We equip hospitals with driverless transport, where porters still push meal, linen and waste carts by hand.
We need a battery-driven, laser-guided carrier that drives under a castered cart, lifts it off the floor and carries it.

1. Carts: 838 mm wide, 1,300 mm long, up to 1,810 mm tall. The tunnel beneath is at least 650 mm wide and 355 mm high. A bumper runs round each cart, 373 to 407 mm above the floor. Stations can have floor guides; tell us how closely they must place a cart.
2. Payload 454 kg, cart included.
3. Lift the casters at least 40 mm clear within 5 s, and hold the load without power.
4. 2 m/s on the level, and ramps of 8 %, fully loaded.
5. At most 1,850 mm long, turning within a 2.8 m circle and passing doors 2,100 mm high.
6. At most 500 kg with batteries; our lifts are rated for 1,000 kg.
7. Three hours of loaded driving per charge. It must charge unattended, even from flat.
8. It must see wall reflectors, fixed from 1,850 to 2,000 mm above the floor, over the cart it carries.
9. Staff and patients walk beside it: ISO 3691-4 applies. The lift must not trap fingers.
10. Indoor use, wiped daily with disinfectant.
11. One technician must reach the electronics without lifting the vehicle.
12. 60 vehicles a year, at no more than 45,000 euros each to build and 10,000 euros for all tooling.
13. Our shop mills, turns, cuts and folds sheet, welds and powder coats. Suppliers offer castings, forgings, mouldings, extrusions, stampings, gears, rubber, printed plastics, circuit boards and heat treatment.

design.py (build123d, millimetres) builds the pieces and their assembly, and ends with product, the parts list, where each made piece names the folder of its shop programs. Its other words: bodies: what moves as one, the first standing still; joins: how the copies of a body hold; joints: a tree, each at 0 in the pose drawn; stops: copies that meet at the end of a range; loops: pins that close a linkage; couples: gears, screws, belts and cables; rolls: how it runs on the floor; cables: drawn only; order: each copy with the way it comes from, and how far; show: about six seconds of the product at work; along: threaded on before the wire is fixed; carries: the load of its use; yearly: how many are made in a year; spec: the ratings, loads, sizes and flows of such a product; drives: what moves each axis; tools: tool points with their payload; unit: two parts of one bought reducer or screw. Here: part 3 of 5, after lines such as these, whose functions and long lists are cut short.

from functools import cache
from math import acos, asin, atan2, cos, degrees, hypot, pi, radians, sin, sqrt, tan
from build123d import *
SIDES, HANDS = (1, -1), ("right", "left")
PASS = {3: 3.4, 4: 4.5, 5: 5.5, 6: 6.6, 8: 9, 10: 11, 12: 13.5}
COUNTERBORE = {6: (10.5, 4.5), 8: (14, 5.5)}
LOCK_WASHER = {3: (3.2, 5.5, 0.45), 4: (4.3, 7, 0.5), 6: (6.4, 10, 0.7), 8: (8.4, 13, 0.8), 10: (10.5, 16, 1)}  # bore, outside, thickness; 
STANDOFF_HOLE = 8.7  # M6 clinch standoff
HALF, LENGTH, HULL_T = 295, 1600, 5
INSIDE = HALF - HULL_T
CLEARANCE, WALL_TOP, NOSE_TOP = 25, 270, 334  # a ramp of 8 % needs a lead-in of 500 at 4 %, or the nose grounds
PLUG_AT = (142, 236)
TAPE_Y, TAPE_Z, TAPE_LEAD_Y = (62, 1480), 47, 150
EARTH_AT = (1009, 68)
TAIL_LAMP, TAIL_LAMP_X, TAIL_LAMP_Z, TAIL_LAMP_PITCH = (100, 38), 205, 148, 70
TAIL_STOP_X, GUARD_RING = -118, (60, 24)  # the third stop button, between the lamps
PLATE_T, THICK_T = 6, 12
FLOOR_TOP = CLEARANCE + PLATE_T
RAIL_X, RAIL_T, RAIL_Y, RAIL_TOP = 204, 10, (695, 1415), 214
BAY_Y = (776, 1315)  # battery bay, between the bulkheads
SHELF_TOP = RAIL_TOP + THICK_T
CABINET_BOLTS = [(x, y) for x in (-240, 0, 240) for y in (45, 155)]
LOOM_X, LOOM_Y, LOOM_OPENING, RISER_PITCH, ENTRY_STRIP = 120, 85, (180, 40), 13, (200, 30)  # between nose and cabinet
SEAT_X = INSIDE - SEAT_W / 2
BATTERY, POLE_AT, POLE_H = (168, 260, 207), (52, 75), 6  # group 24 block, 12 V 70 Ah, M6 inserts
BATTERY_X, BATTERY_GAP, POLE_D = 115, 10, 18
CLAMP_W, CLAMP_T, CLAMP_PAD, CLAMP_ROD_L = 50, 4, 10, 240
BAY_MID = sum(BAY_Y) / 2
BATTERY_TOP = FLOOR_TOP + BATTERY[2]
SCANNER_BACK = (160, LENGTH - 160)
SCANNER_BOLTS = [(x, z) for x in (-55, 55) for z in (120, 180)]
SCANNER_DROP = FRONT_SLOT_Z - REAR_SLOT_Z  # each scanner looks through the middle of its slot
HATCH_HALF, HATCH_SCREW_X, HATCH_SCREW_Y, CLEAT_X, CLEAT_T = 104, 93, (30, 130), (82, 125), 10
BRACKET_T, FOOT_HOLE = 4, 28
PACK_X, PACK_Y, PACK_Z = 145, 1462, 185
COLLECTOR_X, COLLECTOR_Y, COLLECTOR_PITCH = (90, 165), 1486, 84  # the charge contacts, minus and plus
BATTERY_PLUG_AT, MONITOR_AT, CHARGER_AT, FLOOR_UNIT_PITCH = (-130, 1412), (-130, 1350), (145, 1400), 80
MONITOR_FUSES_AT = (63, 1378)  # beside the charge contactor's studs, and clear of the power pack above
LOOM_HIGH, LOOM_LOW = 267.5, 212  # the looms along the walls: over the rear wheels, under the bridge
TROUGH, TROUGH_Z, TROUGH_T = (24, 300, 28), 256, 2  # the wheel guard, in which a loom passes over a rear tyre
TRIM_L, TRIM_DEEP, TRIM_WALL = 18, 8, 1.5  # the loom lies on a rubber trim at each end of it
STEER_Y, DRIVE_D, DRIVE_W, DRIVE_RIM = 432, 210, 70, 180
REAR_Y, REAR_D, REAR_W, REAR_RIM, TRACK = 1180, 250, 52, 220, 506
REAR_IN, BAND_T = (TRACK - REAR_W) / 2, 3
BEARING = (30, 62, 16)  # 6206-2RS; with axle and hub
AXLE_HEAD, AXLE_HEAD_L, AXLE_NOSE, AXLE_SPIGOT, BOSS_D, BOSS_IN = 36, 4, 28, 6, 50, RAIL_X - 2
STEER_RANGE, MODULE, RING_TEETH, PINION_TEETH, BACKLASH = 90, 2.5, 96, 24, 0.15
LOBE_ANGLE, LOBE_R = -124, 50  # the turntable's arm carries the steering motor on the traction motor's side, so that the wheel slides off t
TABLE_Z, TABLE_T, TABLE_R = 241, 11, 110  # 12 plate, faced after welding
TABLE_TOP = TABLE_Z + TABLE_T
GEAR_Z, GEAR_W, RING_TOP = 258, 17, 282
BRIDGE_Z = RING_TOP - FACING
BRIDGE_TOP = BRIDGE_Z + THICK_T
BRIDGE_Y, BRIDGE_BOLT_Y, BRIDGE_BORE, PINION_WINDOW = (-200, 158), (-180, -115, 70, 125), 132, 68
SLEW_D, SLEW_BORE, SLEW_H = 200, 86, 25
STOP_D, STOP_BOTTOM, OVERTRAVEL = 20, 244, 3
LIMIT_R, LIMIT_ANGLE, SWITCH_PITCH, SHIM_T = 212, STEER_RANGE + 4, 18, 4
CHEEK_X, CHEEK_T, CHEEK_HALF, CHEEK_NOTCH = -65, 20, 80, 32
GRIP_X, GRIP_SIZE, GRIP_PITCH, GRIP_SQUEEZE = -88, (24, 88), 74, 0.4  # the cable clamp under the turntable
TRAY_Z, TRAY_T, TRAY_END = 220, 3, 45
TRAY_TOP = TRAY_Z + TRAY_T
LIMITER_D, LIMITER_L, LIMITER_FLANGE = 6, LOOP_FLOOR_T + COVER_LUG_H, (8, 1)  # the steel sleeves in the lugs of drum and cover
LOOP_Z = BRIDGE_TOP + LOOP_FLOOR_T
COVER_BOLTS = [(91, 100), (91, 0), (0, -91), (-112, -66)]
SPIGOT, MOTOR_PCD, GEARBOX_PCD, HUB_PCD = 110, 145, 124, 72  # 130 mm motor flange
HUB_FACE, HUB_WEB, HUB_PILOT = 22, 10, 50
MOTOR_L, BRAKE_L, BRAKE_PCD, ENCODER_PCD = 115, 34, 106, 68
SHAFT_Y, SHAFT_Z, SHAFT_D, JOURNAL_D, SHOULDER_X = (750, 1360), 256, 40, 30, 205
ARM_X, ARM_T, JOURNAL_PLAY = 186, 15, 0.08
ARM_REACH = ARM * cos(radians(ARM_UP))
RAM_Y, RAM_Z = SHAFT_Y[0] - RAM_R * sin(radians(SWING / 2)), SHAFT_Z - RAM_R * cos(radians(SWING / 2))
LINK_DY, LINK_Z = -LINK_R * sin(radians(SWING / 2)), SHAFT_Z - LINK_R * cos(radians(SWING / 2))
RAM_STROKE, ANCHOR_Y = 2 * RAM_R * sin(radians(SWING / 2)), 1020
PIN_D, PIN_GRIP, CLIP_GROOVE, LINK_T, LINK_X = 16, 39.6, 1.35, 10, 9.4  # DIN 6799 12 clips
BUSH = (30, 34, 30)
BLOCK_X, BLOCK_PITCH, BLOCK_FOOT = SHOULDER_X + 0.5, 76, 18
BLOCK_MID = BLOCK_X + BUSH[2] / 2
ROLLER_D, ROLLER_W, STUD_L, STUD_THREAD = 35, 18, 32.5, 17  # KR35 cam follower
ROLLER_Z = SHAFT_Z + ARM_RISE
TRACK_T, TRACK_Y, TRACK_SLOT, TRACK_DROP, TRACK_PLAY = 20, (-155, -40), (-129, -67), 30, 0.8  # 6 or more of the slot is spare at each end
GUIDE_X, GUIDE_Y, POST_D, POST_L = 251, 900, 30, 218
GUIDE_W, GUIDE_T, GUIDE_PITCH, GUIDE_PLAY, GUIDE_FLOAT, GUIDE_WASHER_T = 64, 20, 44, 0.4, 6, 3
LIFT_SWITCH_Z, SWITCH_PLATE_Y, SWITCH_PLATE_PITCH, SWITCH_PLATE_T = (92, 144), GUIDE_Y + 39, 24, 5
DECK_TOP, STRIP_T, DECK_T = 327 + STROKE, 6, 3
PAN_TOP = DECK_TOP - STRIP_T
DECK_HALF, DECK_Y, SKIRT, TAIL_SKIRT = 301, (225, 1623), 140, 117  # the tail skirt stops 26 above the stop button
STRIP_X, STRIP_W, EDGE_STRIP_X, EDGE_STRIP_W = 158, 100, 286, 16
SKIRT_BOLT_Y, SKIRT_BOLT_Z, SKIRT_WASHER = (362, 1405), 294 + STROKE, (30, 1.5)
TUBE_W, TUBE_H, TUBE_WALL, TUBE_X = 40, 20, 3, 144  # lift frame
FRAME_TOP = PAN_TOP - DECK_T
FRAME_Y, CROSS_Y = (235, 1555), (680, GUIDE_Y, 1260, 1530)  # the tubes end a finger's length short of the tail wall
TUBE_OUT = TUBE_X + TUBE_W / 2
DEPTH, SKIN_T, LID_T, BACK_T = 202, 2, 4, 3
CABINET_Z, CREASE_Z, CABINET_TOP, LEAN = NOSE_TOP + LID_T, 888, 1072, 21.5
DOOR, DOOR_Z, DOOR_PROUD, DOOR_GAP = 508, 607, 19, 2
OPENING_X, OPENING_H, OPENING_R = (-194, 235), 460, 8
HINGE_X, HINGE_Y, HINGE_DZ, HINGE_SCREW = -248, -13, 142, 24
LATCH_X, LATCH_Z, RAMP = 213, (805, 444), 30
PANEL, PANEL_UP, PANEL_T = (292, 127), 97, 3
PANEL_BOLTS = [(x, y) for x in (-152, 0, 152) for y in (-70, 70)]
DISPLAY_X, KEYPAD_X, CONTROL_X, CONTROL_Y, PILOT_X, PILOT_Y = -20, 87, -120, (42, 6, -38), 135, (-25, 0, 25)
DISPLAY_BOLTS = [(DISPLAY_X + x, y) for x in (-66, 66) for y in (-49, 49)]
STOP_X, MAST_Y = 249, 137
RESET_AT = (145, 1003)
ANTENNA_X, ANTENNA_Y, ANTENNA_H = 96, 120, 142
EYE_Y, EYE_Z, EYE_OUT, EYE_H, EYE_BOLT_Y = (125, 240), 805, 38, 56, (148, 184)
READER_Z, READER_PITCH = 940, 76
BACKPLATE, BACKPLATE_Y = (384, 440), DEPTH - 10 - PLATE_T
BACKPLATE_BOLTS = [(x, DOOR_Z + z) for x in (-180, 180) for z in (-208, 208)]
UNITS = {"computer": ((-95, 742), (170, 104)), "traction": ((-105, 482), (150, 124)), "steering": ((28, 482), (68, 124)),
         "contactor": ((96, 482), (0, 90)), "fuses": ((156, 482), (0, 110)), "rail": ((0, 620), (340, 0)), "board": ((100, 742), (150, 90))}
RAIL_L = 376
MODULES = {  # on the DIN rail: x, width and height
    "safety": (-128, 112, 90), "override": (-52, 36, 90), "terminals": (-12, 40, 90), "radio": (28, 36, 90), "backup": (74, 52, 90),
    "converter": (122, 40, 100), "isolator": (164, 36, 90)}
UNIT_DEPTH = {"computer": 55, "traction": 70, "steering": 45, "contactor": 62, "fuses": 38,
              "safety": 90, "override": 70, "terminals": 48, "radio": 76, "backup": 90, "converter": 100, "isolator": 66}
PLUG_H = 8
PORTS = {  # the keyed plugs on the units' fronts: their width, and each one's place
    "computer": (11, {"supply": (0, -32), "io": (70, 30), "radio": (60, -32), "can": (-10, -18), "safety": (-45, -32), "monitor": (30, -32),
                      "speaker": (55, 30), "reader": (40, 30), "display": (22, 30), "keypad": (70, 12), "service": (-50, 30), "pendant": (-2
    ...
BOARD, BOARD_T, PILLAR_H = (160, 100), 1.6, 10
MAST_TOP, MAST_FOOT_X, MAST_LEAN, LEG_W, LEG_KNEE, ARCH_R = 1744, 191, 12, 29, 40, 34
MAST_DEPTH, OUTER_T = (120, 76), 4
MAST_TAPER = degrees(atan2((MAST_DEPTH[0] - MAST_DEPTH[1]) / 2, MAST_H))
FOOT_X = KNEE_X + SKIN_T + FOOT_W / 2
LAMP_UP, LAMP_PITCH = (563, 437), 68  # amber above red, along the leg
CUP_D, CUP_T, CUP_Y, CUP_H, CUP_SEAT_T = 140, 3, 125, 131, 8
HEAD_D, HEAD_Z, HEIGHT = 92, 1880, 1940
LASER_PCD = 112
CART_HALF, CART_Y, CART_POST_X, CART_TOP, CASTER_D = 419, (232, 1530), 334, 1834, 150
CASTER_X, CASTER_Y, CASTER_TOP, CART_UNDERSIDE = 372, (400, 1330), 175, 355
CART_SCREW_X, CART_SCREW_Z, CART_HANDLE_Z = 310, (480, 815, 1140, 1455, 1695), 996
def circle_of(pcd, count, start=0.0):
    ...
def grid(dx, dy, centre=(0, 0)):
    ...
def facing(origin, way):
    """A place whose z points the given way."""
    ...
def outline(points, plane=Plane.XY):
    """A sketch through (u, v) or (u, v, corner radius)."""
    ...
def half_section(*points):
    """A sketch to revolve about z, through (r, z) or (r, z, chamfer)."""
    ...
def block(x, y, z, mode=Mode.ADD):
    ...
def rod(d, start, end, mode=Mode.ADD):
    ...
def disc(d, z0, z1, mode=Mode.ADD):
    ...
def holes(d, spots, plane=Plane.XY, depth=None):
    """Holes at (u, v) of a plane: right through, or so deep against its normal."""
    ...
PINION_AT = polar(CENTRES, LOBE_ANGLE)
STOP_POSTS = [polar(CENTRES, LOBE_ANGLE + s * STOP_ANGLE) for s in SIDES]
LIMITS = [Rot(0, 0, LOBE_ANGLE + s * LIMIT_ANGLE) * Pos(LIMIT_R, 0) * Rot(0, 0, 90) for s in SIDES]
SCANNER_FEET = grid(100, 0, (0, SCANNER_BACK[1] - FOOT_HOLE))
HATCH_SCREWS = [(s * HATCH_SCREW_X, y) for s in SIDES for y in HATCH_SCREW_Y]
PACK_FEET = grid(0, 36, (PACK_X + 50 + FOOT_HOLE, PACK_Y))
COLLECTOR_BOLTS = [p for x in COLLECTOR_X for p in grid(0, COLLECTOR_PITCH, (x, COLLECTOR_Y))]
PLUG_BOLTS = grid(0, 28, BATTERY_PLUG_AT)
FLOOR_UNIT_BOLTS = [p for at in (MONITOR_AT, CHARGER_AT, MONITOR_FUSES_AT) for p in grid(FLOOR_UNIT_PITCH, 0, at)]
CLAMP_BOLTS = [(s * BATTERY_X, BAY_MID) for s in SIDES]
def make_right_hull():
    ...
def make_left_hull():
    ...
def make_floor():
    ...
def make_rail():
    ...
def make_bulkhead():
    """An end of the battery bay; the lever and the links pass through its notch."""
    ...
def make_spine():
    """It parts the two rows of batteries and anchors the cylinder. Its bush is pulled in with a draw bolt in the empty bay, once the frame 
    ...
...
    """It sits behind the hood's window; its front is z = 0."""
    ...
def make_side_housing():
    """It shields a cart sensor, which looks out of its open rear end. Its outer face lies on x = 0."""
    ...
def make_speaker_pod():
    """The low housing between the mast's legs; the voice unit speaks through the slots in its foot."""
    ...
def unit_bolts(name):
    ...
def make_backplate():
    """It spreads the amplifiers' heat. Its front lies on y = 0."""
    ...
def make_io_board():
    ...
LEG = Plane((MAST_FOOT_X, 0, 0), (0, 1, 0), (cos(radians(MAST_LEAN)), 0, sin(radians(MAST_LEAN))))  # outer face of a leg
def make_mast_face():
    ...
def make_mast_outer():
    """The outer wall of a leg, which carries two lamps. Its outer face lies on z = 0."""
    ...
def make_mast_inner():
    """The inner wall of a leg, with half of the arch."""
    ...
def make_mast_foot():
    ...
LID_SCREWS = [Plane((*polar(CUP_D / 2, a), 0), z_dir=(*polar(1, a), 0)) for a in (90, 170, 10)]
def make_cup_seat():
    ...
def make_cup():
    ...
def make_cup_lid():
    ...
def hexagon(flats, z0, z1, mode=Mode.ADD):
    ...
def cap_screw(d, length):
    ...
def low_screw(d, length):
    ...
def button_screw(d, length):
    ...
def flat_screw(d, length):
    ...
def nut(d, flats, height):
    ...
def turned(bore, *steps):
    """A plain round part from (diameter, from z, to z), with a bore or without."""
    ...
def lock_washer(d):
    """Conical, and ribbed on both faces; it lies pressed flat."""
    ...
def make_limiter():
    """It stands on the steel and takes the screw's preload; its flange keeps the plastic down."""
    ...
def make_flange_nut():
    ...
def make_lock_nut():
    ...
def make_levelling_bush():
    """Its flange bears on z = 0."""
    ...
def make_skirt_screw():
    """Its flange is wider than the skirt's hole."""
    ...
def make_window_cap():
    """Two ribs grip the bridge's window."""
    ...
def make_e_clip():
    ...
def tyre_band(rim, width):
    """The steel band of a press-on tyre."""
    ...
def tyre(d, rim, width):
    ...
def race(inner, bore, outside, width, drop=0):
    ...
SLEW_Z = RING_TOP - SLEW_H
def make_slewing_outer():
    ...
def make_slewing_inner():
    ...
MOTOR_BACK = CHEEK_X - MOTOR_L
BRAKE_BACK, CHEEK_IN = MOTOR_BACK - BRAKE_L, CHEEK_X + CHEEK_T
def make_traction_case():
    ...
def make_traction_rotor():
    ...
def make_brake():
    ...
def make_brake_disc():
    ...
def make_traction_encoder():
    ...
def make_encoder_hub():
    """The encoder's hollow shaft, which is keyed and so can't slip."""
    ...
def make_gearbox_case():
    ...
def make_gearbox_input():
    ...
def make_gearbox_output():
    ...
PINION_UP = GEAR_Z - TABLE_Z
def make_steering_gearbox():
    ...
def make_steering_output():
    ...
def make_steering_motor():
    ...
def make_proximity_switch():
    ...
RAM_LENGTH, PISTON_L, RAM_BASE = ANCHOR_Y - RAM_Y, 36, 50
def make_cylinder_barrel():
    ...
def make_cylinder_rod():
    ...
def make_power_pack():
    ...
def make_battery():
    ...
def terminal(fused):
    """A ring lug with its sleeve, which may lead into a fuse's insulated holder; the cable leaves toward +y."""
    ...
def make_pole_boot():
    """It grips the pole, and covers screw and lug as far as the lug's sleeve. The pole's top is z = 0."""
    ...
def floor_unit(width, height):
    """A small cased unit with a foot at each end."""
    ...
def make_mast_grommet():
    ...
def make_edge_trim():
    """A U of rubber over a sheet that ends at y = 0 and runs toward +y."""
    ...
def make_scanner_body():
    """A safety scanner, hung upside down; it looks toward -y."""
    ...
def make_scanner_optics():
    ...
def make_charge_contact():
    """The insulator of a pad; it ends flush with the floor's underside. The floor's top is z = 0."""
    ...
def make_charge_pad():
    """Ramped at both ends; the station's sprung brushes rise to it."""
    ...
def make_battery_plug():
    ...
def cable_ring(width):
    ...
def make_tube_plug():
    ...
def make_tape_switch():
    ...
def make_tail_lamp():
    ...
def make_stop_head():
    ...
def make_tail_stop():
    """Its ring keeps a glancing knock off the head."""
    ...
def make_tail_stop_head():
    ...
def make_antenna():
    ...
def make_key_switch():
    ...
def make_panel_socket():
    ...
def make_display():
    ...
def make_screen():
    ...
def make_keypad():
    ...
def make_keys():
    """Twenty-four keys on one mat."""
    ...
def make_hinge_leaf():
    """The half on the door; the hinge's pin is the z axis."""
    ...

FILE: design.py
def make_hinge_foot():
    with BuildPart() as p:
        extrude(outline([(0, -3), (20, -3), (20, 8), (34, 8), (34, -HINGE_Y), (14, -HINGE_Y), (14, 3), (0, 3)]), 11.9, both=True)
        disc(7.4, -11.9, 11.9)
        holes(4.1, [(0, 0)])
        holes(4, [(27, s * 6) for s in SIDES], Plane.XZ)
    return p.part


def make_latch_body():
    with BuildPart() as p:
        extrude(outline([(-18, -64, 4), (18, -64, 4), (18, 20, 6), (-18, 20, 6)]), 2)
        disc(22, -20.9, 0)
        holes(12.1, [(0, 0)])
    return p.part


def make_latch_handle():
    with BuildPart() as p:
        extrude(outline([(-15, -61, 3), (15, -61, 3), (15, -16), (8, -16), (8, 9, 5), (-8, 9, 5), (-8, -16), (-15, -16)], Plane.XY.offset(2.05)), 3)
        disc(12, -21, 3)
        block((-4, 4), (-4, 4), (-23.95, -21))
        disc(5, -24, -12, Mode.SUBTRACT)
    return p.part


def make_speaker():
    with BuildPart() as p:
        with BuildSketch():
            RectangleRounded(68, 68, 6)
        extrude(amount=4)
        revolve(half_section((0, 4), (29, 4), (20, 18), (20, 32), (0, 32)), Axis.Z)
        holes(PASS[4], grid(56, 56))
    return p.part


def sensor(size, pitch):
    """A small unit with two M4 threads in its face on z = 0."""
    with BuildPart() as p:
        block((-size[0] / 2, size[0] / 2), (-size[1] / 2, size[1] / 2), (0, size[2]))
        holes(4, grid(pitch, 0), Plane.XY.offset(9), 9)
    return p.part


def plugs(name):
    size, spots = PORTS[name]
    top = UNIT_DEPTH[name]
    for x, y in spots.values():
        block((x - size / 2, x + size / 2), (y - size / 2, y + size / 2), (top - PLUG_H, top))
        block((x - 1.5, x + 1.5), (y, y + size / 2 + 1.5), (top - PLUG_H, top - 2))


def control_unit(name, width=None):
    """A cased unit with a screwed flange above and below."""
    px, py = UNITS[name][1]
    half = (width or px + 12) / 2
    with BuildPart() as p:
        block((-half, half), (-py / 2 - 6, py / 2 + 6), (0, 4))
        with BuildSketch():
            RectangleRounded(2 * half, py - 14, 5)
        extrude(amount=UNIT_DEPTH[name] - PLUG_H)
        chamfer(p.faces().sort_by(Axis.Z)[-1].edges(), 2)
        holes(PASS[4], grid(px, py))
        plugs(name)
    return p.part


def make_din_rail():
    """Top-hat rail, EN 60715, 35 x 7.5."""
    half = [(13.5, 0), (13.5, 6.5), (17.5, 6.5), (17.5, 7.5), (12.5, 7.5), (12.5, 1)]
    with BuildPart() as p:
        extrude(outline(half + [(-y, z) for y, z in half[::-1]], Plane.YZ), RAIL_L / 2, both=True)
        holes(PASS[4], grid(*UNITS["rail"][1]))
    return p.part


def rail_module(name):
    _, width, height = MODULES[name]
    half = [(height / 2, UNIT_DEPTH[name] - PLUG_H), (height / 2, 14), (19, 14), (19, 4.5), (17.9, 4.5), (17, 6.5), (17.5, 6.5), (17.5, 12), (16, 12), (16, 7.5)]
    with BuildPart() as p:
        extrude(outline(half + [(-y, z) for y, z in half[::-1]], Plane.YZ), width / 2, both=True)
        plugs(name)
    return p.part


def make_isolator():
    top = UNIT_DEPTH["isolator"] - PLUG_H
    with BuildPart() as p:
        add(rail_module("isolator"))
        disc(32, top, top + 6)
        block((-4, 4), (-20, 20), (top + 6, top + 24))  # handle
        holes(6, [(8, top + 15)], Plane.YZ)  # for a padlock
    return p.part


def make_pillar():
    with BuildPart() as p:
        hexagon(5.5, 0, PILLAR_H)
        disc(3, -6, 0)
        disc(3, 3, PILLAR_H, Mode.SUBTRACT)
    return p.part


LASER_Z = MAST_TOP + CUP_SEAT_T


def make_laser_base():
    top = HEAD_Z - 1 - LASER_Z
    with BuildPart() as p:
        disc(126, 0, 8)
        disc(HEAD_D + 4, 0, top)
        disc(40.1, top - 60, top, Mode.SUBTRACT)
        disc(60.1, top - 60, top - 30, Mode.SUBTRACT)
        holes(PASS[5], circle_of(LASER_PCD, 3, 30))
    return p.part


def make_laser_head():
    with BuildPart() as p:
        revolve(half_section((0, -60.9), (30, -60.9), (30, -31.1), (20, -31.1), (20, 0), (HEAD_D / 2, 0), (HEAD_D / 2, HEIGHT - HEAD_Z, 2), (0, HEIGHT - HEAD_Z)), Axis.Z)
        holes(13, [(0, 43)], Plane.YZ.offset(-HEAD_D / 2 + 6), 6)  # the beam's window
    return p.part


def make_cart_frame():
    """A stainless tray cart as it stands on the floor."""
    top, floor = CART_TOP - (DECK_TOP - CART_UNDERSIDE), CART_UNDERSIDE + 58
    front, rear, x = CART_Y[0] + 34, CART_Y[1] - 110, CART_POST_X
    mid = (front + rear) / 2
    corners = [(s * (CART_HALF - 20), y, 30) for s, y in ((1, CART_Y[0] + 16), (1, CART_Y[1] - 16), (-1, CART_Y[1] - 16), (-1, CART_Y[0] + 16))]
    with BuildPart() as hoop:
        with BuildLine() as path:
            FilletPolyline((0, front, floor - 1), (0, front, top), (0, rear, top), (0, rear, floor - 1), radius=90)
        with BuildSketch(Plane.XY.offset(floor - 1)):
            with Locations((0, front)):
                Circle(15)
        sweep(path=path.line)
        rod(26, (0, mid, floor - 1), (0, mid, top))
    with BuildPart() as p:
        extrude(outline(corners, Plane.XY.offset(CART_UNDERSIDE)), floor - CART_UNDERSIDE)
        for side in ((-CART_HALF + 26, -STRIP_X - 10), (10 - STRIP_X, STRIP_X - 10), (STRIP_X + 10, CART_HALF - 26)):
            block(side, (CART_Y[0] + 36, CART_Y[1] - 36), (CART_UNDERSIDE, floor - 2), Mode.SUBTRACT)
        with Locations(*[(s * x, 0, 0) for s in SIDES]):
            add(hoop.part)
        with Locations(*[(0, y, (floor + top - 72) / 2) for y in (front, mid, rear)]):
            Box(2 * x, 1.5, top - 70 - floor)
        with Locations(*[(0, y, z) for y in (front, rear) for z in (1084, 1424, top - 68)]):
            Cylinder(11, 2 * x, rotation=(0, 90, 0))
        with Locations(*[(s * CART_SCREW_X, front - 1.5, z) for s in SIDES for z in CART_SCREW_Z]):
            Cylinder(7, 3, rotation=(90, 0, 0))  # screw heads
        for s in SIDES:  # the push handle and its brackets
            block((s * (x - 30), s * (x - 4)), (front - 50, front), (CART_HANDLE_Z - 14, CART_HANDLE_Z + 14))
        rod(20, (20 - x, front - 36, CART_HANDLE_Z), (x - 20, front - 36, CART_HANDLE_Z))
        runners = [(y, way, z) for y, way in ((front, 1), (mid, -1), (mid, 1), (rear, -1)) for z in range(680, 1620, 130)]
        with Locations(*[(0, y + way * 45, z) for y, way, z in runners]):
            Box(2 * x - 40, 90, 1.5)
        with Locations(*[(s * (x - 20), y + way * 45, z + 12) for y, way, z in runners for s in SIDES]):
            Box(1.5, 90, 25)
        with Locations(*[(s * CASTER_X, y, (floor + CASTER_TOP) / 2) for s in SIDES for y in CASTER_Y]):
            Box(70, 110, floor - CASTER_TOP)
        for s in SIDES:
            rod(25, (s * (CASTER_X + 18), CASTER_Y[0], 305), (s * (CASTER_X + 18), CASTER_Y[1], 305))
    return p.part


def make_cart_bumper():
    with BuildPart() as p:
        with BuildSketch(Plane.XY.offset(CART_UNDERSIDE + 18)):
            with Locations((0, sum(CART_Y) / 2)):
                RectangleRounded(2 * CART_HALF, CART_Y[1] - CART_Y[0], 48)
        extrude(amount=34)
        fillet(p.edges().filter_by(Axis.Z, reverse=True), 12)
        with BuildSketch():
            with Locations((0, sum(CART_Y) / 2)):
                RectangleRounded(2 * CART_HALF - 40, CART_Y[1] - CART_Y[0] - 32, 30)
        extrude(amount=600, mode=Mode.SUBTRACT)
        with Locations(*[(s * CASTER_X, y, CART_UNDERSIDE) for s in SIDES for y in CASTER_Y]):
            Box(70, 110, 200, mode=Mode.SUBTRACT)
    return p.part


def make_cart_caster():
    with BuildPart() as p:
        rod(CASTER_D, (-17, 0, CASTER_D / 2), (17, 0, CASTER_D / 2))
        fillet(p.edges().filter_by(GeomType.CIRCLE), 9)
        rod(22, (-28, 0, CASTER_D / 2), (28, 0, CASTER_D / 2))
        for s in SIDES:
            extrude(outline([(-16, 60, 10), (16, 60, 10), (40, 165), (-40, 165)], Plane.YZ.offset(s * 23)), 2, both=True)
        block((-25, 25), (-40, 40), (160, CASTER_TOP))
    return p.part


# ---------------------------------------------------------------- places
UP, DOWN, RIGHT, LEFT, AHEAD, ASTERN = (0, 0, 1), (0, 0, -1), (1, 0, 0), (-1, 0, 0), (0, -1, 0), (0, 1, 0)
FLIP, ABOUT = Rot(180, 0, 0), Rot(0, 0, 180)
STEER = Pos(0, STEER_Y, 0)
AXLE = STEER * Pos(0, 0, DRIVE_D / 2) * Plane.YZ.location
GEARMOTOR = STEER * Pos(*PINION_AT, TABLE_Z)
PINION_TURN = Rot(0, 0, LOBE_ANGLE + 180 + 180 / PINION_TEETH + LOBE_ANGLE * RING_TEETH / PINION_TEETH)
MAST = Pos(0, MAST_Y, CABINET_TOP)
LEGS = [MAST * turn * LEG.location for turn in (Pos(), ABOUT)]
PANEL_FRONT = PANEL_PLANE.offset(-SKIN_T).location
RAM = Plane((0, ANCHOR_Y, RAM_Z), RIGHT, AHEAD).location
CART = Pos(0, 0, DECK_TOP - CART_UNDERSIDE)
PINS = [(y + LINK_DY, LINK_Z) for y in SHAFT_Y] + [(RAM_Y, RAM_Z), (ANCHOR_Y, RAM_Z)]
BLOCK_AT = [(s, y) for y in SHAFT_Y for s in SIDES]
SCANNERS = [Pos(0, SCANNER_BACK[0], FLOOR_TOP), Pos(0, SCANNER_BACK[1], FLOOR_TOP - SCANNER_DROP) * ABOUT]
PACK_BRACKET = Pos(PACK_X + 50, PACK_Y, FLOOR_TOP) * Rot(0, 0, -90)
SWITCHES = [STEER * at * Pos(0, 0, BRIDGE_Z - SHIM_T) * FLIP for at in LIMITS] + [Pos(GUIDE_X, SWITCH_PLATE_Y, z) * Plane.XZ.location for z in LIFT_SWITCH_Z]
FACE_AT = {**{name: at for name, (at, _) in UNITS.items()}, **{name: (x, UNITS["rail"][0][1]) for name, (x, _, _) in MODULES.items()}}
LAMPS = [leg * Pos(0, up) for up in LAMP_UP for leg in LEGS]


def across(x, y, z):
    """A place whose z points along +x and whose x points astern."""
    return Pos(x, y, z) * Plane.YZ.location


def outward(s, x, y, z):
    """A place on the side s, x from the middle, whose z points outward and whose y points up."""
    return Plane((s * x, y, z), (0, s, 0), (s, 0, 0)).location


def front(x, y, z):
    """A place whose z points ahead and whose y points up."""
    return Plane((x, y, z), RIGHT, AHEAD).location


def tail(x, z):
    return Plane((x, LENGTH, z), LEFT, ASTERN).location


def on_backplate(name):
    return front(FACE_AT[name][0], BACKPLATE_Y, FACE_AT[name][1])


def lift_part(s, x, width, y, z):
    """A flat piece of that width on the side s, its inner face x from the middle."""
    return across(x if s > 0 else -x - width, y, z)


def spread(place, spots, z=0, turn=Pos()):
    return [place * Pos(u, v, z) * turn for u, v in spots]


def each(piece, places):
    return [place * piece for place in places]


def on_washers(d, seats):
    return [at * Pos(0, 0, LOCK_WASHER[d][2]) for at in seats]


def rear(z):
    return [outward(s, REAR_IN + z, REAR_Y, REAR_D / 2) for s in SIDES]


WHEEL_BEARINGS = rear(0) + rear(REAR_W - BEARING[2])
ROLLERS = [outward(s, ARM_X, y - ARM_REACH, ROLLER_Z) for s, y in BLOCK_AT]
BATTERIES = [Pos(s * BATTERY_X, BAY_MID + k * (BATTERY[1] + BATTERY_GAP) / 2, FLOOR_TOP) * Rot(0, 0, 90 - 90 * s) for s in SIDES for k in (-1, 1)]
POLE_X, POLE_TOP = BATTERY_X - POLE_AT[0], BATTERY_TOP + POLE_H
POLE_Y = [BAY_MID + k * (BATTERY[1] + BATTERY_GAP) / 2 + s * POLE_AT[1] for k in (-1, 1) for s in (-1, 1)]
LUGS = [Pos(s * POLE_X, y, POLE_TOP) * Rot(0, 0, turn) for s in (-1, 1) for y, turn in zip(POLE_Y, (90 * s, 0, 180, 0))]  # the last is the plus pole
FUSED = 4, 7  # the link between the two rows, and the plus pole
LATCHES = [front(LATCH_X, -DOOR_PROUD, z) for z in LATCH_Z]
STOPS = [Pos(s * STOP_X, MAST_Y, CABINET_TOP) for s in SIDES]
RESETS = [outward(s, HALF, *RESET_AT) for s in SIDES]
CONTROLS = spread(PANEL_FRONT, [(CONTROL_X, y) for y in CONTROL_Y])
ANTENNAS = [Pos(s * ANTENNA_X, ANTENNA_Y, CABINET_TOP) for s in SIDES]
EYES = [outward(s, HALF, sum(EYE_BOLT_Y) / 2, EYE_Z) for s in SIDES]
SKIRT_BOLTS = [outward(s, DECK_HALF, y, SKIRT_BOLT_Z) for s in SIDES for y in SKIRT_BOLT_Y]
TAIL_LAMPS = [tail(s * TAIL_LAMP_X, TAIL_LAMP_Z) for s in SIDES]
HOLDERS = [(300, LOOM_LOW), (520, LOOM_LOW), (790, LOOM_HIGH), (990, LOOM_HIGH), (1365, LOOM_HIGH)]
TAIL_STOP = tail(TAIL_STOP_X, TAIL_LAMP_Z)
COLLECTORS = [Pos(x, COLLECTOR_Y, FLOOR_TOP) for x in COLLECTOR_X]
BRIDGE_GUIDE_X, BRIDGE_GUIDE_Y, BRIDGE_GUIDE_H = -30, (BRIDGE_Y[0] + 12, -150), 22
GUIDE_BOLTS = [q for s in SIDES for q in grid(GUIDE_PITCH, GUIDE_PITCH, (s * GUIDE_X, GUIDE_Y))]
NOSE_PLUG = front(PLUG_AT[0], 0, PLUG_AT[1])
PANEL_NUTS = (STOPS, LID_T), (RESETS, SKIN_T), (CONTROLS, PANEL_T), (LATCHES, SKIN_T), ([TAIL_STOP], HULL_T)
CUP = Pos(0, CUP_Y, MAST_TOP)
UNIT_BOLTS = [q for name in UNITS if name not in ("board", "rail") for q in unit_bolts(name)]
TRIMS = [Pos(s * (INSIDE - TROUGH[0] + 2 * TROUGH_T + TRIM_L / 2), REAR_Y + end * TROUGH[1] / 2, TROUGH_Z + TROUGH_T / 2) * Rot(0, 0, 90 + 90 * end)
         for s in SIDES for end in (-1, 1)]
LIMITERS, LIMITER_H = spread(STEER, DRUM_BOLTS, TRAY_TOP) + spread(STEER, COVER_BOLTS, BRIDGE_TOP), LIMITER_L + LIMITER_FLANGE[1]

# The seats of the lock washers, for screws with a short grip
EARTH_SEAT = [outward(-1, INSIDE, *EARTH_AT) * FLIP]
ENCODER_SEATS = spread(AXLE, circle_of(ENCODER_PCD, 2), BRAKE_BACK - 2, FLIP)
PACK_SEATS = [PACK_BRACKET * facing((x, BRACKET_T, z), ASTERN) for x, z in PACK_BOLTS]
HATCH_SEATS, BRACKET_SEATS = ([at * facing((x, t, z), ASTERN) for x, z in SCANNER_BOLTS] for at, t in zip(SCANNERS, (PLATE_T, BRACKET_T)))  # the hatch is thick enough

FOOT_SEATS = spread(Pos(), SCANNER_FEET + PACK_FEET, FLOOR_TOP + BRACKET_T)
CABINET_SEATS = spread(Pos(), CABINET_BOLTS, CABINET_Z)
READER_SEATS = [facing((x, DEPTH, z), ASTERN) for x, z in READER_BOLTS]
RAIL_SEATS = [front(x, BACKPLATE_Y - 1, z) for x, z in unit_bolts("rail")]
LEAF_SEATS = [front(x, -DOOR_PROUD, z) for x, z in HINGE_BOLTS]
HINGE_SEATS = [facing((x, SKIN_T, z), ASTERN) for x, z in HINGE_FEET]
MAST_SEATS = spread(Pos(), MAST_BOLTS, HOOD_TOP, FLIP)

if __name__ == "__main__":
    e_clip, washer = make_e_clip(), turned(17, (30, 0, 3))
    bush, pin_bush = turned(BUSH[0] + 0.06, (BUSH[1] + 0.06, 0, BUSH[2])), turned(PIN_D + 0.02, (PIN_D + 2.05, -THICK_T / 2, THICK_T / 2))
    assembly = Compound(children=[
        Pos(0, 0, CLEARANCE) * make_floor(),  # Floor-1
        Pos() * make_right_hull(),  # Right hull-1
        Pos() * make_left_hull(),  # Left hull-1
        *each(make_rail(), [Pos(RAIL_X, 0, 0), Pos(-RAIL_X - RAIL_T, 0, 0)]),  # Rail
        *each(make_bulkhead(), [Pos(0, BAY_Y[0], 0), Pos(0, BAY_Y[1] + PLATE_T, 0)]),  # Bulkhead
        Pos() * make_spine(),  # Spine-1
        *each(make_front_shelf(), [Pos(0, SHAFT_Y[0], SHELF_TOP - THICK_T / 2) * Rot(0, 90 - 90 * s, 0) for s in SIDES]),  # Front shelf
        *each(make_rear_shelf(), [Pos(0, SHAFT_Y[1], SHELF_TOP - THICK_T / 2) * Rot(0, 90 - 90 * s, 0) for s in SIDES]),  # Rear shelf
        Pos(0, 0, NOSE_TOP - THICK_T) * make_nose_plate(),  # Nose plate-1
        Pos(0, DEPTH, 0) * make_nose_wall(),  # Nose wall-1
        *each(make_hatch_cleat(), [Pos(0, 0, FLOOR_TOP + CLEAT_T / 2) * Rot(0, 90 - 90 * s, 0) for s in SIDES]),  # Hatch cleat
        *each(make_bridge_seat(), [Pos(s * SEAT_X, STEER_Y, BRIDGE_Z) for s in SIDES]),  # Bridge seat
        *each(make_wheel_guard(), [Pos(s * (INSIDE - TROUGH[0]), REAR_Y, TROUGH_Z) * Rot(0, 0, 90 - 90 * s) for s in SIDES]),  # Wheel guard
        *each(make_edge_trim(), TRIMS),  # Edge trim
        Pos(0, DEPTH, 0) * make_slot_guard(),  # Slot guard-1
        *each(make_axle_boss(), rear(BOSS_IN - REAR_IN)),  # Axle boss
        *each(make_tape_switch(), [outward(s, HALF, sum(TAPE_Y) / 2, TAPE_Z) for s in SIDES]),  # Tape switch
        *each(cable_ring(20), [Pos(s * (INSIDE - 10), y, z) for s in SIDES for y, z in HOLDERS]),  # Loom holder
        *each(cable_ring(BRIDGE_GUIDE_H), [STEER * Pos(BRIDGE_GUIDE_X, y, BRIDGE_TOP + BRIDGE_GUIDE_H / 2) * Rot(0, 90, 0) for y in BRIDGE_GUIDE_Y]),  # Bridge guide
        *each(make_tail_lamp(), TAIL_LAMPS),  # Tail lamp
        *each(button_screw(4, 12), [q for at in TAIL_LAMPS for q in spread(at, grid(TAIL_LAMP_PITCH, 0), 7)]),  # Tail lamp screw
        TAIL_STOP * make_tail_stop(),  # Tail stop button-1
        TAIL_STOP * make_tail_stop_head(),  # Tail stop head-1
        NOSE_PLUG * turned(0, (30, -14, 0), (37, 0, 4)),  # Nose plug-1
        NOSE_PLUG * Pos(0, 0, -HULL_T) * FLIP * nut(30, 36, 5),  # Nose plug nut-1
        outward(-1, HALF, *EARTH_AT) * button_screw(8, 16),  # Earth screw-1
        *each(lock_washer(8), EARTH_SEAT),  # Earth lock washer
        *each(nut(8, 13, 6.8), on_washers(8, EARTH_SEAT)),  # Earth nut

        *each(make_rear_hub(), [at * FLIP for at in rear(REAR_W / 2)]),  # Rear hub
        *each(tyre_band(REAR_RIM, REAR_W), rear(REAR_W / 2)),  # Rear band
        *each(tyre(REAR_D, REAR_RIM, REAR_W), rear(REAR_W / 2)),  # Rear tyre
        *each(race(True, *BEARING), WHEEL_BEARINGS),  # Wheel bearing inner
        *each(race(False, *BEARING), WHEEL_BEARINGS),  # Wheel bearing outer
        *each(make_bearing_spacer(), rear(BEARING[2])),  # Bearing spacer
        *each(make_axle(), rear(-AXLE_SPIGOT)),  # Axle
        *each(cap_screw(12, 75), rear(HALF - REAR_IN - 12.5)),  # Axle screw

        STEER * Pos(0, 0, BRIDGE_Z) * make_bridge(),  # Bridge-1
        STEER * Pos(0, BRIDGE_Y[1] - 1, BRIDGE_Z) * make_bridge_rib(),  # Bridge rib-1
        *each(cap_screw(10, 30), spread(STEER, BRIDGE_BOLTS, BRIDGE_TOP)),  # Bridge screw
        *each(make_stop_post(), spread(STEER, STOP_POSTS, STOP_BOTTOM)),  # Stop post
        *each(flat_screw(10, 30), spread(STEER, STOP_POSTS, BRIDGE_TOP)),  # Stop post screw
        *each(make_proximity_switch(), SWITCHES),  # Proximity switch
        *each(make_switch_shim(), [at * Pos(0, 0, -SHIM_T) for at in SWITCHES[:2]]),  # Switch shim
        *each(cap_screw(4, 25), [q for at in SWITCHES[:2] for q in spread(at, grid(SWITCH_PITCH, 0), 15)]),  # Limit screw
        STEER * Pos(*PINION_AT, BRIDGE_TOP) * make_window_cap(),  # Window cap-1
        STEER * Pos(0, 0, GEAR_Z) * make_ring_gear(),  # Ring gear-1
        *each(low_screw(6, 20), spread(STEER, GEAR_BOLTS, BRIDGE_TOP - COUNTERBORE[6][1])),  # Ring gear screw
        STEER * Pos(0, 0, SLEW_Z) * make_slewing_outer(),  # Slewing ring outer-1
        STEER * Pos(0, 0, SLEW_Z) * make_slewing_inner(),  # Slewing ring inner-1
        *each(low_screw(8, 20), spread(STEER, OUTER_BOLTS, BRIDGE_TOP - COUNTERBORE[8][1])),  # Outer ring screw
        *each(cap_screw(8, 25), spread(STEER, INNER_BOLTS, TABLE_TOP + SLEW_H - 11)),  # Inner ring screw
        STEER * Pos(0, 0, TABLE_Z) * Rot(0, 0, LOBE_ANGLE) * make_turntable(),  # Turntable-1
        STEER * Pos(0, 0, TABLE_Z) * make_centring_sleeve(),  # Centring sleeve-1
        AXLE * Pos(0, 0, CHEEK_X) * make_cheek(),  # Cheek-1
        STEER * Pos(GRIP_X, 0, TRAY_TOP) * make_cable_clamp(),  # Cable clamp-1
        STEER * Pos(0, 0, TRAY_Z) * make_cable_tray(),  # Cable tray-1
        *each(cap_screw(5, 30), spread(STEER, TRAY_BOLTS, TRAY_Z, FLIP)),  # Tray screw
        STEER * Pos(0, 0, TRAY_TOP) * make_cable_drum(),  # Cable drum-1
        *each(make_limiter(), LIMITERS),  # Lug sleeve
        *each(cap_screw(4, 12), spread(STEER, DRUM_BOLTS, TRAY_TOP + LIMITER_H)),  # Drum screw
        STEER * Pos(0, 0, BRIDGE_TOP) * make_loop_floor(),  # Loop floor-1
        STEER * Pos(0, 0, LOOP_Z) * make_loop_cover(),  # Loop cover-1
        *each(cap_screw(4, 14), spread(STEER, COVER_BOLTS, BRIDGE_TOP + LIMITER_H)),  # Cover screw
        GEARMOTOR * make_steering_gearbox(),  # Steering gearbox-1
        GEARMOTOR * make_steering_motor(),  # Steering motor-1
        GEARMOTOR * turned(0, (58, -161.9, -70.1), (12, -192, -45), (16, -45, -30.5)),  # Steering rotor-1
        GEARMOTOR * turned(12.1, (58, -198, -178)),  # Steering encoder-1
        GEARMOTOR * PINION_TURN * make_steering_output(),  # Steering output-1
        *each(cap_screw(5, 20), spread(STEER, STEER_BOLTS, TABLE_TOP)),  # Gearmotor screw
        GEARMOTOR * PINION_TURN * Pos(0, 0, PINION_UP) * make_pinion(),  # Pinion-1
        GEARMOTOR * Pos(0, 0, PINION_UP + GEAR_W) * e_clip,  # Pinion clip-1
        AXLE * make_gearbox_case(),  # Hub gearbox case-1
        AXLE * make_gearbox_input(),  # Hub gearbox input-1
        AXLE * make_gearbox_output(),  # Hub gearbox output-1
        *each(cap_screw(6, 20), spread(AXLE, circle_of(GEARBOX_PCD, 8, 22.5), CHEEK_IN + 8)),  # Gearbox screw
        AXLE * make_traction_case(),  # Traction motor case-1
        AXLE * turned(70.6, (112, MOTOR_BACK + 18, CHEEK_X - 16)),  # Traction stator-1
        AXLE * make_traction_rotor(),  # Traction rotor-1
        *each(cap_screw(8, 25), spread(AXLE, circle_of(MOTOR_PCD, 4, 45), CHEEK_X - 10, FLIP)),  # Motor screw
        AXLE * make_brake(),  # Brake-1
        AXLE * make_brake_disc(),  # Brake disc-1
        *each(cap_screw(5, 40), spread(AXLE, circle_of(BRAKE_PCD, 3, 90), BRAKE_BACK, FLIP)),  # Brake screw
        AXLE * make_traction_encoder(),  # Traction encoder-1
        AXLE * make_encoder_hub(),  # Encoder hub-1
        *each(lock_washer(3), ENCODER_SEATS),  # Encoder lock washer
        *each(cap_screw(3, 8), on_washers(3, ENCODER_SEATS)),  # Encoder screw
        AXLE * make_drive_hub(),  # Drive hub-1
        AXLE * tyre_band(DRIVE_RIM, DRIVE_W),  # Drive band-1
        AXLE * tyre(DRIVE_D, DRIVE_RIM, DRIVE_W),  # Drive tyre-1
        *each(cap_screw(8, 20), spread(AXLE, circle_of(HUB_PCD, 6), HUB_FACE + HUB_WEB)),  # Hub screw

        *each(make_lift_shaft(), [across(0, y, SHAFT_Z) * Rot(0, 0, ARM_ANGLE) for y in SHAFT_Y]),  # Lift shaft
        *each(make_lever(), [across(0, y, SHAFT_Z) * Rot(0, 0, LEVER_ANGLE) for y in SHAFT_Y]),  # Lever
        *each(make_lift_arm(), [lift_part(s, ARM_X, ARM_T, y, SHAFT_Z) * Rot(0, 0, ARM_ANGLE) for s, y in BLOCK_AT]),  # Lift arm
        *each(make_bearing_block(), [outward(s, BLOCK_X, y, SHAFT_Z) for s, y in BLOCK_AT]),  # Bearing block
        *each(bush, [outward(s, BLOCK_X, y, SHAFT_Z) for s, y in BLOCK_AT]),  # Shaft bush
        *each(cap_screw(10, 30), [Pos(*q, SHELF_TOP + BLOCK_FOOT) for s, y in BLOCK_AT for q in grid(0, BLOCK_PITCH, (s * BLOCK_MID, y))]),  # Block screw
        *each(pin_bush, [across(0, *at) for at in PINS]),  # Pin bush
        *each(make_tie_link(), [outward(s, LINK_X, sum(SHAFT_Y) / 2 + LINK_DY, LINK_Z) for s in SIDES]),  # Tie link
        *each(washer, [outward(s, LINK_X - 3.1, *at) for at in PINS[:2] for s in SIDES]),  # Link washer
        *each(make_pin(), [across(0, *at) for at in PINS]),  # Pin
        *each(e_clip, [outward(s, PIN_GRIP / 2, *at) * Rot(0, 0, -90) for at in PINS for s in SIDES]),  # Pin clip
        RAM * make_cylinder_barrel(),  # Cylinder barrel-1
        RAM * Pos(0, 0, RAM_LENGTH) * make_cylinder_rod(),  # Cylinder rod-1
        *each(turned(0, (PIN_D - 0.01, 0, STUD_L - STUD_THREAD), (PIN_D, STUD_L - STUD_THREAD, STUD_L), (26, -1.5, 0), (22, -20, 0), (26, -21.2, -19.7)), ROLLERS),  # Follower stud
        *each(turned(22.05, (ROLLER_D, -1.6 - ROLLER_W, -1.6)), ROLLERS),  # Follower roller
        *each(washer, [at * Pos(0, 0, ARM_T) for at in ROLLERS]),  # Follower washer
        *each(nut(16, 24, 14.8), [at * Pos(0, 0, ARM_T + 3) for at in ROLLERS]),  # Follower nut
        Pos(GUIDE_X, GUIDE_Y, SHELF_TOP) * make_guide_block(),  # Guide block-1
        Pos(-GUIDE_X, GUIDE_Y, SHELF_TOP) * make_slotted_guide_block(),  # Slotted guide block-1
        *each(turned(6.4, (17, 0, GUIDE_WASHER_T)), spread(Pos(), GUIDE_BOLTS, SHELF_TOP + GUIDE_T)),  # Guide washer
        *each(cap_screw(6, 35), spread(Pos(), GUIDE_BOLTS, SHELF_TOP + GUIDE_T + GUIDE_WASHER_T)),  # Guide screw
        Pos(GUIDE_X, SWITCH_PLATE_Y, 0) * make_switch_plate(),  # Switch plate-1
        *each(cap_screw(4, 20), [q for at in SWITCHES[2:] for q in spread(at, grid(SWITCH_PITCH, 0), 15)]),  # Switch screw
        *each(cap_screw(5, 12), [facing((GUIDE_X + x, SWITCH_PLATE_Y + SWITCH_PLATE_T, SHELF_TOP - THICK_T / 2), ASTERN) for x, _ in grid(SWITCH_PLATE_PITCH, 0)]),  # Switch plate screw
        Pos(PACK_X, PACK_Y, PACK_Z) * make_power_pack(),  # Power pack-1
        PACK_BRACKET * make_pack_bracket(),  # Pack bracket-1
        *each(lock_washer(6), PACK_SEATS),  # Pack lock washer
        *each(cap_screw(6, 14), on_washers(6, PACK_SEATS)),  # Pack screw

        *each(make_long_tube(), [Pos(s * TUBE_X, sum(FRAME_Y) / 2, FRAME_TOP - TUBE_H / 2) for s in SIDES]),  # Long tube
        *each(make_cross_tube(), [Pos(0, y, FRAME_TOP - TUBE_H / 2) * Rot(0, 0, 90) for y in CROSS_Y]),  # Cross tube
        *each(make_tube_plug(), [Plane((s * TUBE_X, y, FRAME_TOP - TUBE_H / 2), RIGHT, way).location for y, way in zip(FRAME_Y, (AHEAD, ASTERN)) for s in SIDES]),  # Tube plug
        *each(make_track(), [lift_part(s, TUBE_OUT, TRACK_T, y, ROLLER_Z) for s, y in BLOCK_AT]),  # Track
        *each(make_post_arm(), [Pos(s * GUIDE_X, GUIDE_Y, FRAME_TOP) * Rot(0, 0, 90 - 90 * s) for s in SIDES]),  # Post arm
        *each(make_guide_post(), [Pos(s * GUIDE_X, GUIDE_Y, FRAME_TOP - TUBE_H) for s in SIDES]),  # Guide post
        *each(flat_screw(12, 40), [Pos(s * GUIDE_X, GUIDE_Y, FRAME_TOP) for s in SIDES]),  # Post screw
        *each(make_outrigger(), [Pos(0, y, FRAME_TOP) * Rot(0, 0, 90 - 90 * s) for s in SIDES for y in SKIRT_BOLT_Y]),  # Outrigger
        Pos(0, 0, PAN_TOP) * make_deck_pan(),  # Deck pan-1
        Pos(0, DECK_Y[0], PAN_TOP) * make_cart_stop(),  # Cart stop-1
        *each(make_deck_strip(), [Pos(s * STRIP_X, sum(DECK_Y) / 2, PAN_TOP) for s in SIDES]),  # Deck strip
        *each(make_edge_strip(), [Pos(s * EDGE_STRIP_X, sum(DECK_Y) / 2, PAN_TOP) for s in SIDES]),  # Edge strip
        *each(make_levelling_bush(), [at * Pos(0, 0, -DECK_T) for at in SKIRT_BOLTS]),  # Levelling bush
        *each(turned(6.4, (SKIRT_WASHER[0], 0, SKIRT_WASHER[1])), SKIRT_BOLTS),  # Skirt washer
        *each(make_skirt_screw(), [at * Pos(0, 0, SKIRT_WASHER[1]) for at in SKIRT_BOLTS]),  # Skirt screw

        *each(make_battery(), BATTERIES),  # Battery
        *each(make_battery_clamp(), spread(Pos(), CLAMP_BOLTS, BATTERY_TOP)),  # Battery clamp
        *each(turned(0, (8, -CLAMP_ROD_L, 0)), spread(Pos(), CLAMP_BOLTS, CLEARANCE + CLAMP_ROD_L)),  # Clamp rod
        *each(turned(8.4, (16, 0, 1.6)), spread(Pos(), CLAMP_BOLTS, BATTERY_TOP + CLAMP_PAD)),  # Clamp washer
        *each(make_lock_nut(), spread(Pos(), CLAMP_BOLTS, BATTERY_TOP + CLAMP_PAD + 1.6)),  # Clamp nut
        *each(terminal(False), [at for k, at in enumerate(LUGS) if k not in FUSED]),  # Battery lug
        *each(terminal(True), [LUGS[k] for k in FUSED]),  # Terminal fuse
        *each(cap_screw(6, 12), [at * Pos(0, 0, 2) for at in LUGS]),  # Pole screw
        *each(make_pole_boot(), LUGS),  # Pole boot
        Pos(*MONITOR_AT, FLOOR_TOP) * floor_unit(36, 34),  # Battery monitor-1
        Pos(*CHARGER_AT, FLOOR_TOP) * floor_unit(44, 50),  # Charge contactor-1
        Pos(*MONITOR_FUSES_AT, FLOOR_TOP) * floor_unit(28, 28),  # Monitor fuses-1
        *each(cap_screw(5, 12), spread(Pos(), FLOOR_UNIT_BOLTS, FLOOR_TOP + 6)),  # Floor unit screw
        Pos(*BATTERY_PLUG_AT, FLOOR_TOP) * make_battery_plug(),  # Battery plug-1
        *each(cap_screw(6, 30), spread(Pos(), PLUG_BOLTS, FLOOR_TOP + 24)),  # Plug screw
        *each(make_charge_contact(), COLLECTORS),  # Charge contact
        *each(make_charge_pad(), COLLECTORS),  # Charge pad
        *each(cap_screw(6, 12), spread(Pos(), COLLECTOR_BOLTS, FLOOR_TOP + 6)),  # Contact screw
        Pos(0, 0, CLEARANCE) * make_scanner_hatch(),  # Scanner hatch-1
        *each(flat_screw(6, 16), spread(Pos(), HATCH_SCREWS, CLEARANCE, FLIP)),  # Hatch screw
        SCANNERS[1] * Pos(0, 0, SCANNER_DROP) * make_scanner_bracket(),  # Scanner bracket-1
        *each(make_scanner_body(), SCANNERS),  # Safety scanner
        *each(make_scanner_optics(), [at * Pos(0, -96) for at in SCANNERS]),  # Scanner optics
        *each(lock_washer(6), BRACKET_SEATS),  # Bracket lock washer
        *each(cap_screw(6, 14), HATCH_SEATS + on_washers(6, BRACKET_SEATS)),  # Scanner screw
        *each(lock_washer(6), FOOT_SEATS),  # Foot lock washer
        *each(cap_screw(6, 10), on_washers(6, FOOT_SEATS)),  # Foot screw

        Pos(0, 0, NOSE_TOP) * make_cabinet_floor(),  # Cabinet floor-1
        Pos() * make_cabinet_shell(),  # Cabinet shell-1
        Pos() * make_hood(),  # Hood-1
        Pos(sum(OPENING_X) / 2, 0, DOOR_Z) * make_door_lip(),  # Door lip-1
        Pos(0, DEPTH, 0) * make_cabinet_back(),  # Cabinet back-1
        Pos(0, 0, HOOD_TOP) * make_cabinet_top(),  # Cabinet top-1
        *each(lock_washer(10), CABINET_SEATS),  # Cabinet lock washer
        *each(cap_screw(10, 16), on_washers(10, CABINET_SEATS)),  # Cabinet screw
        *each(make_right_entry_strip(), [Pos(0, LOOM_Y, CABINET_Z + STRIP_T / 2) * turn for turn in (Pos(), FLIP)]),  # Right entry strip
        *each(make_left_entry_strip(), [Pos(0, LOOM_Y, CABINET_Z + STRIP_T / 2) * ABOUT * turn for turn in (Pos(), FLIP)]),  # Left entry strip
        *each(make_side_housing(), [Pos(s * (HALF + EYE_OUT), EYE_Y[0], EYE_Z) * Rot(0, 90 - 90 * s, 0) for s in SIDES]),  # Side housing
        *each(sensor((64, 40, 30), EYE_BOLT_Y[1] - EYE_BOLT_Y[0]), EYES),  # Cart sensor
        *each(cap_screw(4, 8), [outward(s, HALF - SKIN_T, y, EYE_Z) * FLIP for s in SIDES for y in EYE_BOLT_Y]),  # Sensor screw
        front(0, DEPTH - BACK_T, READER_Z) * sensor((92, 44, 34), READER_PITCH),  # Barcode reader-1
        *each(lock_washer(4), READER_SEATS),  # Reader lock washer
        *each(button_screw(4, 10), on_washers(4, READER_SEATS)),  # Reader screw
        *each(turned(0, (22, -40, 0), (34, 0, 20)), STOPS),  # Stop button
        *each(make_stop_head(), STOPS),  # Stop head
        *each(turned(0, (22, -28, 0), (31, 0, 2), (19, 2, 3.5)), RESETS),  # Reset button
        *each(nut(22, 27, 5), [at * Pos(0, 0, -t) * FLIP for places, t in PANEL_NUTS for at in places]),  # Panel nut
        *each(make_antenna(), ANTENNAS),  # Antenna
        *each(nut(12, 17, 4), [at * Pos(0, 0, -LID_T) * FLIP for at in ANTENNAS]),  # Antenna nut
        MAST * make_speaker_pod(),  # Speaker pod-1
        *each(turned(0, (2.9, -13, 0), (5.5, 0, 2.4)), spread(Pos(), POD_BOLTS, HOOD_TOP, FLIP)),  # Pod screw
        Pos(0, MAST_Y, HOOD_TOP) * FLIP * make_speaker(),  # Speaker-1
        *each(cap_screw(4, 8), spread(Pos(), SPEAKER_BOLTS, HOOD_TOP - 4, FLIP)),  # Speaker screw

        PANEL_FRONT * make_operator_panel(),  # Operator panel-1
        *each(turned(0, (5.5, -0.8, 0), (4, -10, 0)), spread(PANEL_FRONT, PANEL_BOLTS)),  # Weld stud
        *each(make_flange_nut(), spread(PANEL_FRONT, PANEL_BOLTS, -PANEL_T, FLIP)),  # Stud nut
        PANEL_FRONT * Pos(DISPLAY_X, 0) * make_display(),  # Display-1
        PANEL_FRONT * Pos(DISPLAY_X, 0) * make_screen(),  # Screen-1
        *each(button_screw(3, 10), spread(PANEL_FRONT, DISPLAY_BOLTS, 3)),  # Display screw
        *each(nut(3, 5.5, 2.4), spread(PANEL_FRONT, DISPLAY_BOLTS, -PANEL_T, FLIP)),  # Display nut
        PANEL_FRONT * Pos(KEYPAD_X, 0) * make_keypad(),  # Keypad-1
        PANEL_FRONT * Pos(KEYPAD_X, 0) * make_keys(),  # Keys-1
        CONTROLS[0] * make_panel_socket(),  # Service socket-1
        CONTROLS[1] * make_key_switch(),  # Key switch-1
        CONTROLS[2] * make_panel_socket(),  # Pendant socket-1
        *each(turned(0, (8, -14, 0), (10, 0, 2)), spread(PANEL_FRONT, [(PILOT_X, y) for y in PILOT_Y])),  # Pilot lamp

        *each(nut(8, 13, 4), spread(PANEL_FRONT, [(PILOT_X, y) for y in PILOT_Y], -PANEL_T, FLIP)),  # Pilot nut

        *each(turned(6, (STANDOFF_HOLE, 0, 10)), [front(x, DEPTH, z) for x, z in BACKPLATE_BOLTS]),  # Standoff
        Pos(0, BACKPLATE_Y, 0) * make_backplate(),  # Backplate-1
        *each(cap_screw(6, 14), [front(x, BACKPLATE_Y, z) for x, z in BACKPLATE_BOLTS]),  # Backplate screw
        on_backplate("computer") * control_unit("computer"),  # Vehicle computer-1
        on_backplate("traction") * control_unit("traction"),  # Traction amplifier-1
        on_backplate("steering") * control_unit("steering"),  # Steering amplifier-1
        on_backplate("contactor") * control_unit("contactor", 44),  # Main contactor-1
        on_backplate("fuses") * control_unit("fuses", 60),  # Fuse block-1
        *each(cap_screw(4, 10), [front(x, BACKPLATE_Y - 4, z) for x, z in UNIT_BOLTS]),  # Unit screw
        on_backplate("rail") * make_din_rail(),  # DIN rail-1
        *each(lock_washer(4), RAIL_SEATS),  # Rail lock washer
        *each(cap_screw(4, 8), on_washers(4, RAIL_SEATS)),  # Rail screw
        on_backplate("safety") * rail_module("safety"),  # Safety controller-1
        on_backplate("override") * rail_module("override"),  # Override relays-1
        on_backplate("terminals") * rail_module("terminals"),  # Fused terminals-1
        on_backplate("radio") * rail_module("radio"),  # Radio modem-1
        on_backplate("backup") * rail_module("backup"),  # Backup supply-1
        on_backplate("converter") * rail_module("converter"),  # Converter-1
        on_backplate("isolator") * make_isolator(),  # Battery isolator-1
        *each(make_pillar(), [front(x, BACKPLATE_Y, z) for x, z in unit_bolts("board")]),  # Board pillar
        on_backplate("board") * Pos(0, 0, PILLAR_H) * make_io_board(),  # IO board-1
        *each(cap_screw(3, 6), [front(x, BACKPLATE_Y - PILLAR_H - BOARD_T, z) for x, z in unit_bolts("board")]),  # Board screw

        Pos(0, -DOOR_PROUD, DOOR_Z) * make_door(),  # Door-1
        Pos(sum(OPENING_X) / 2, SKIN_T - DOOR_PROUD, DOOR_Z) * make_door_gasket(),  # Door gasket-1
        *each(make_hinge_leaf(), [Pos(HINGE_X, HINGE_Y, z) for z in HINGE_Z]),  # Hinge leaf
        *each(make_hinge_foot(), [Pos(HINGE_X, HINGE_Y, z) for z in HINGE_Z]),  # Hinge foot
        *each(lock_washer(4), LEAF_SEATS),  # Leaf lock washer
        *each(button_screw(4, 6), on_washers(4, LEAF_SEATS)),  # Leaf screw
        *each(lock_washer(4), HINGE_SEATS),  # Hinge lock washer
        *each(button_screw(4, 6), on_washers(4, HINGE_SEATS)),  # Hinge screw
        *each(make_latch_body(), LATCHES),  # Latch body
        *each(make_latch_handle(), LATCHES),  # Latch handle
        *each(make_latch_cam(), [at * Pos(0, 0, -24) for at in LATCHES]),  # Latch cam
        *each(cap_screw(5, 10), [at * Pos(0, 0, -25) * FLIP for at in LATCHES]),  # Cam screw
        *each(turned(5.3, (10, 0, 1)), [at * Pos(0, 0, -25) for at in LATCHES]),  # Cam washer

        *each(make_mast_face(), [MAST * turn * Pos(0, SKIN_T - MAST_DEPTH[0] / 2) * Rot(-MAST_TAPER, 0, 0) for turn in (Pos(), ABOUT)]),  # Mast face
        *each(make_mast_outer(), LEGS),  # Mast outer wall
        *each(make_mast_inner(), [MAST, MAST * ABOUT]),  # Mast inner wall
        *each(make_mast_foot(), [MAST * Pos(s * FOOT_X, 0) for s in SIDES]),  # Mast foot
        *each(lock_washer(8), MAST_SEATS),  # Mast lock washer
        *each(cap_screw(8, 14), on_washers(8, MAST_SEATS)),  # Mast screw
        *each(make_mast_grommet(), [Pos(s * FOOT_X, MAST_Y, HOOD_TOP) for s in SIDES]),  # Mast grommet
        CUP * make_cup_seat(),  # Cup seat-1
        CUP * make_cup(),  # Cup-1
        CUP * Pos(0, 0, CUP_H) * make_cup_lid(),  # Cup lid-1
        *each(flat_screw(3, 10), [CUP * Pos(0, 0, CUP_H - 7) * plane.location for plane in LID_SCREWS]),  # Lid screw
        Pos(0, CUP_Y, LASER_Z) * make_laser_base(),  # Laser base-1
        Pos(0, CUP_Y, HEAD_Z) * make_laser_head(),  # Laser head-1
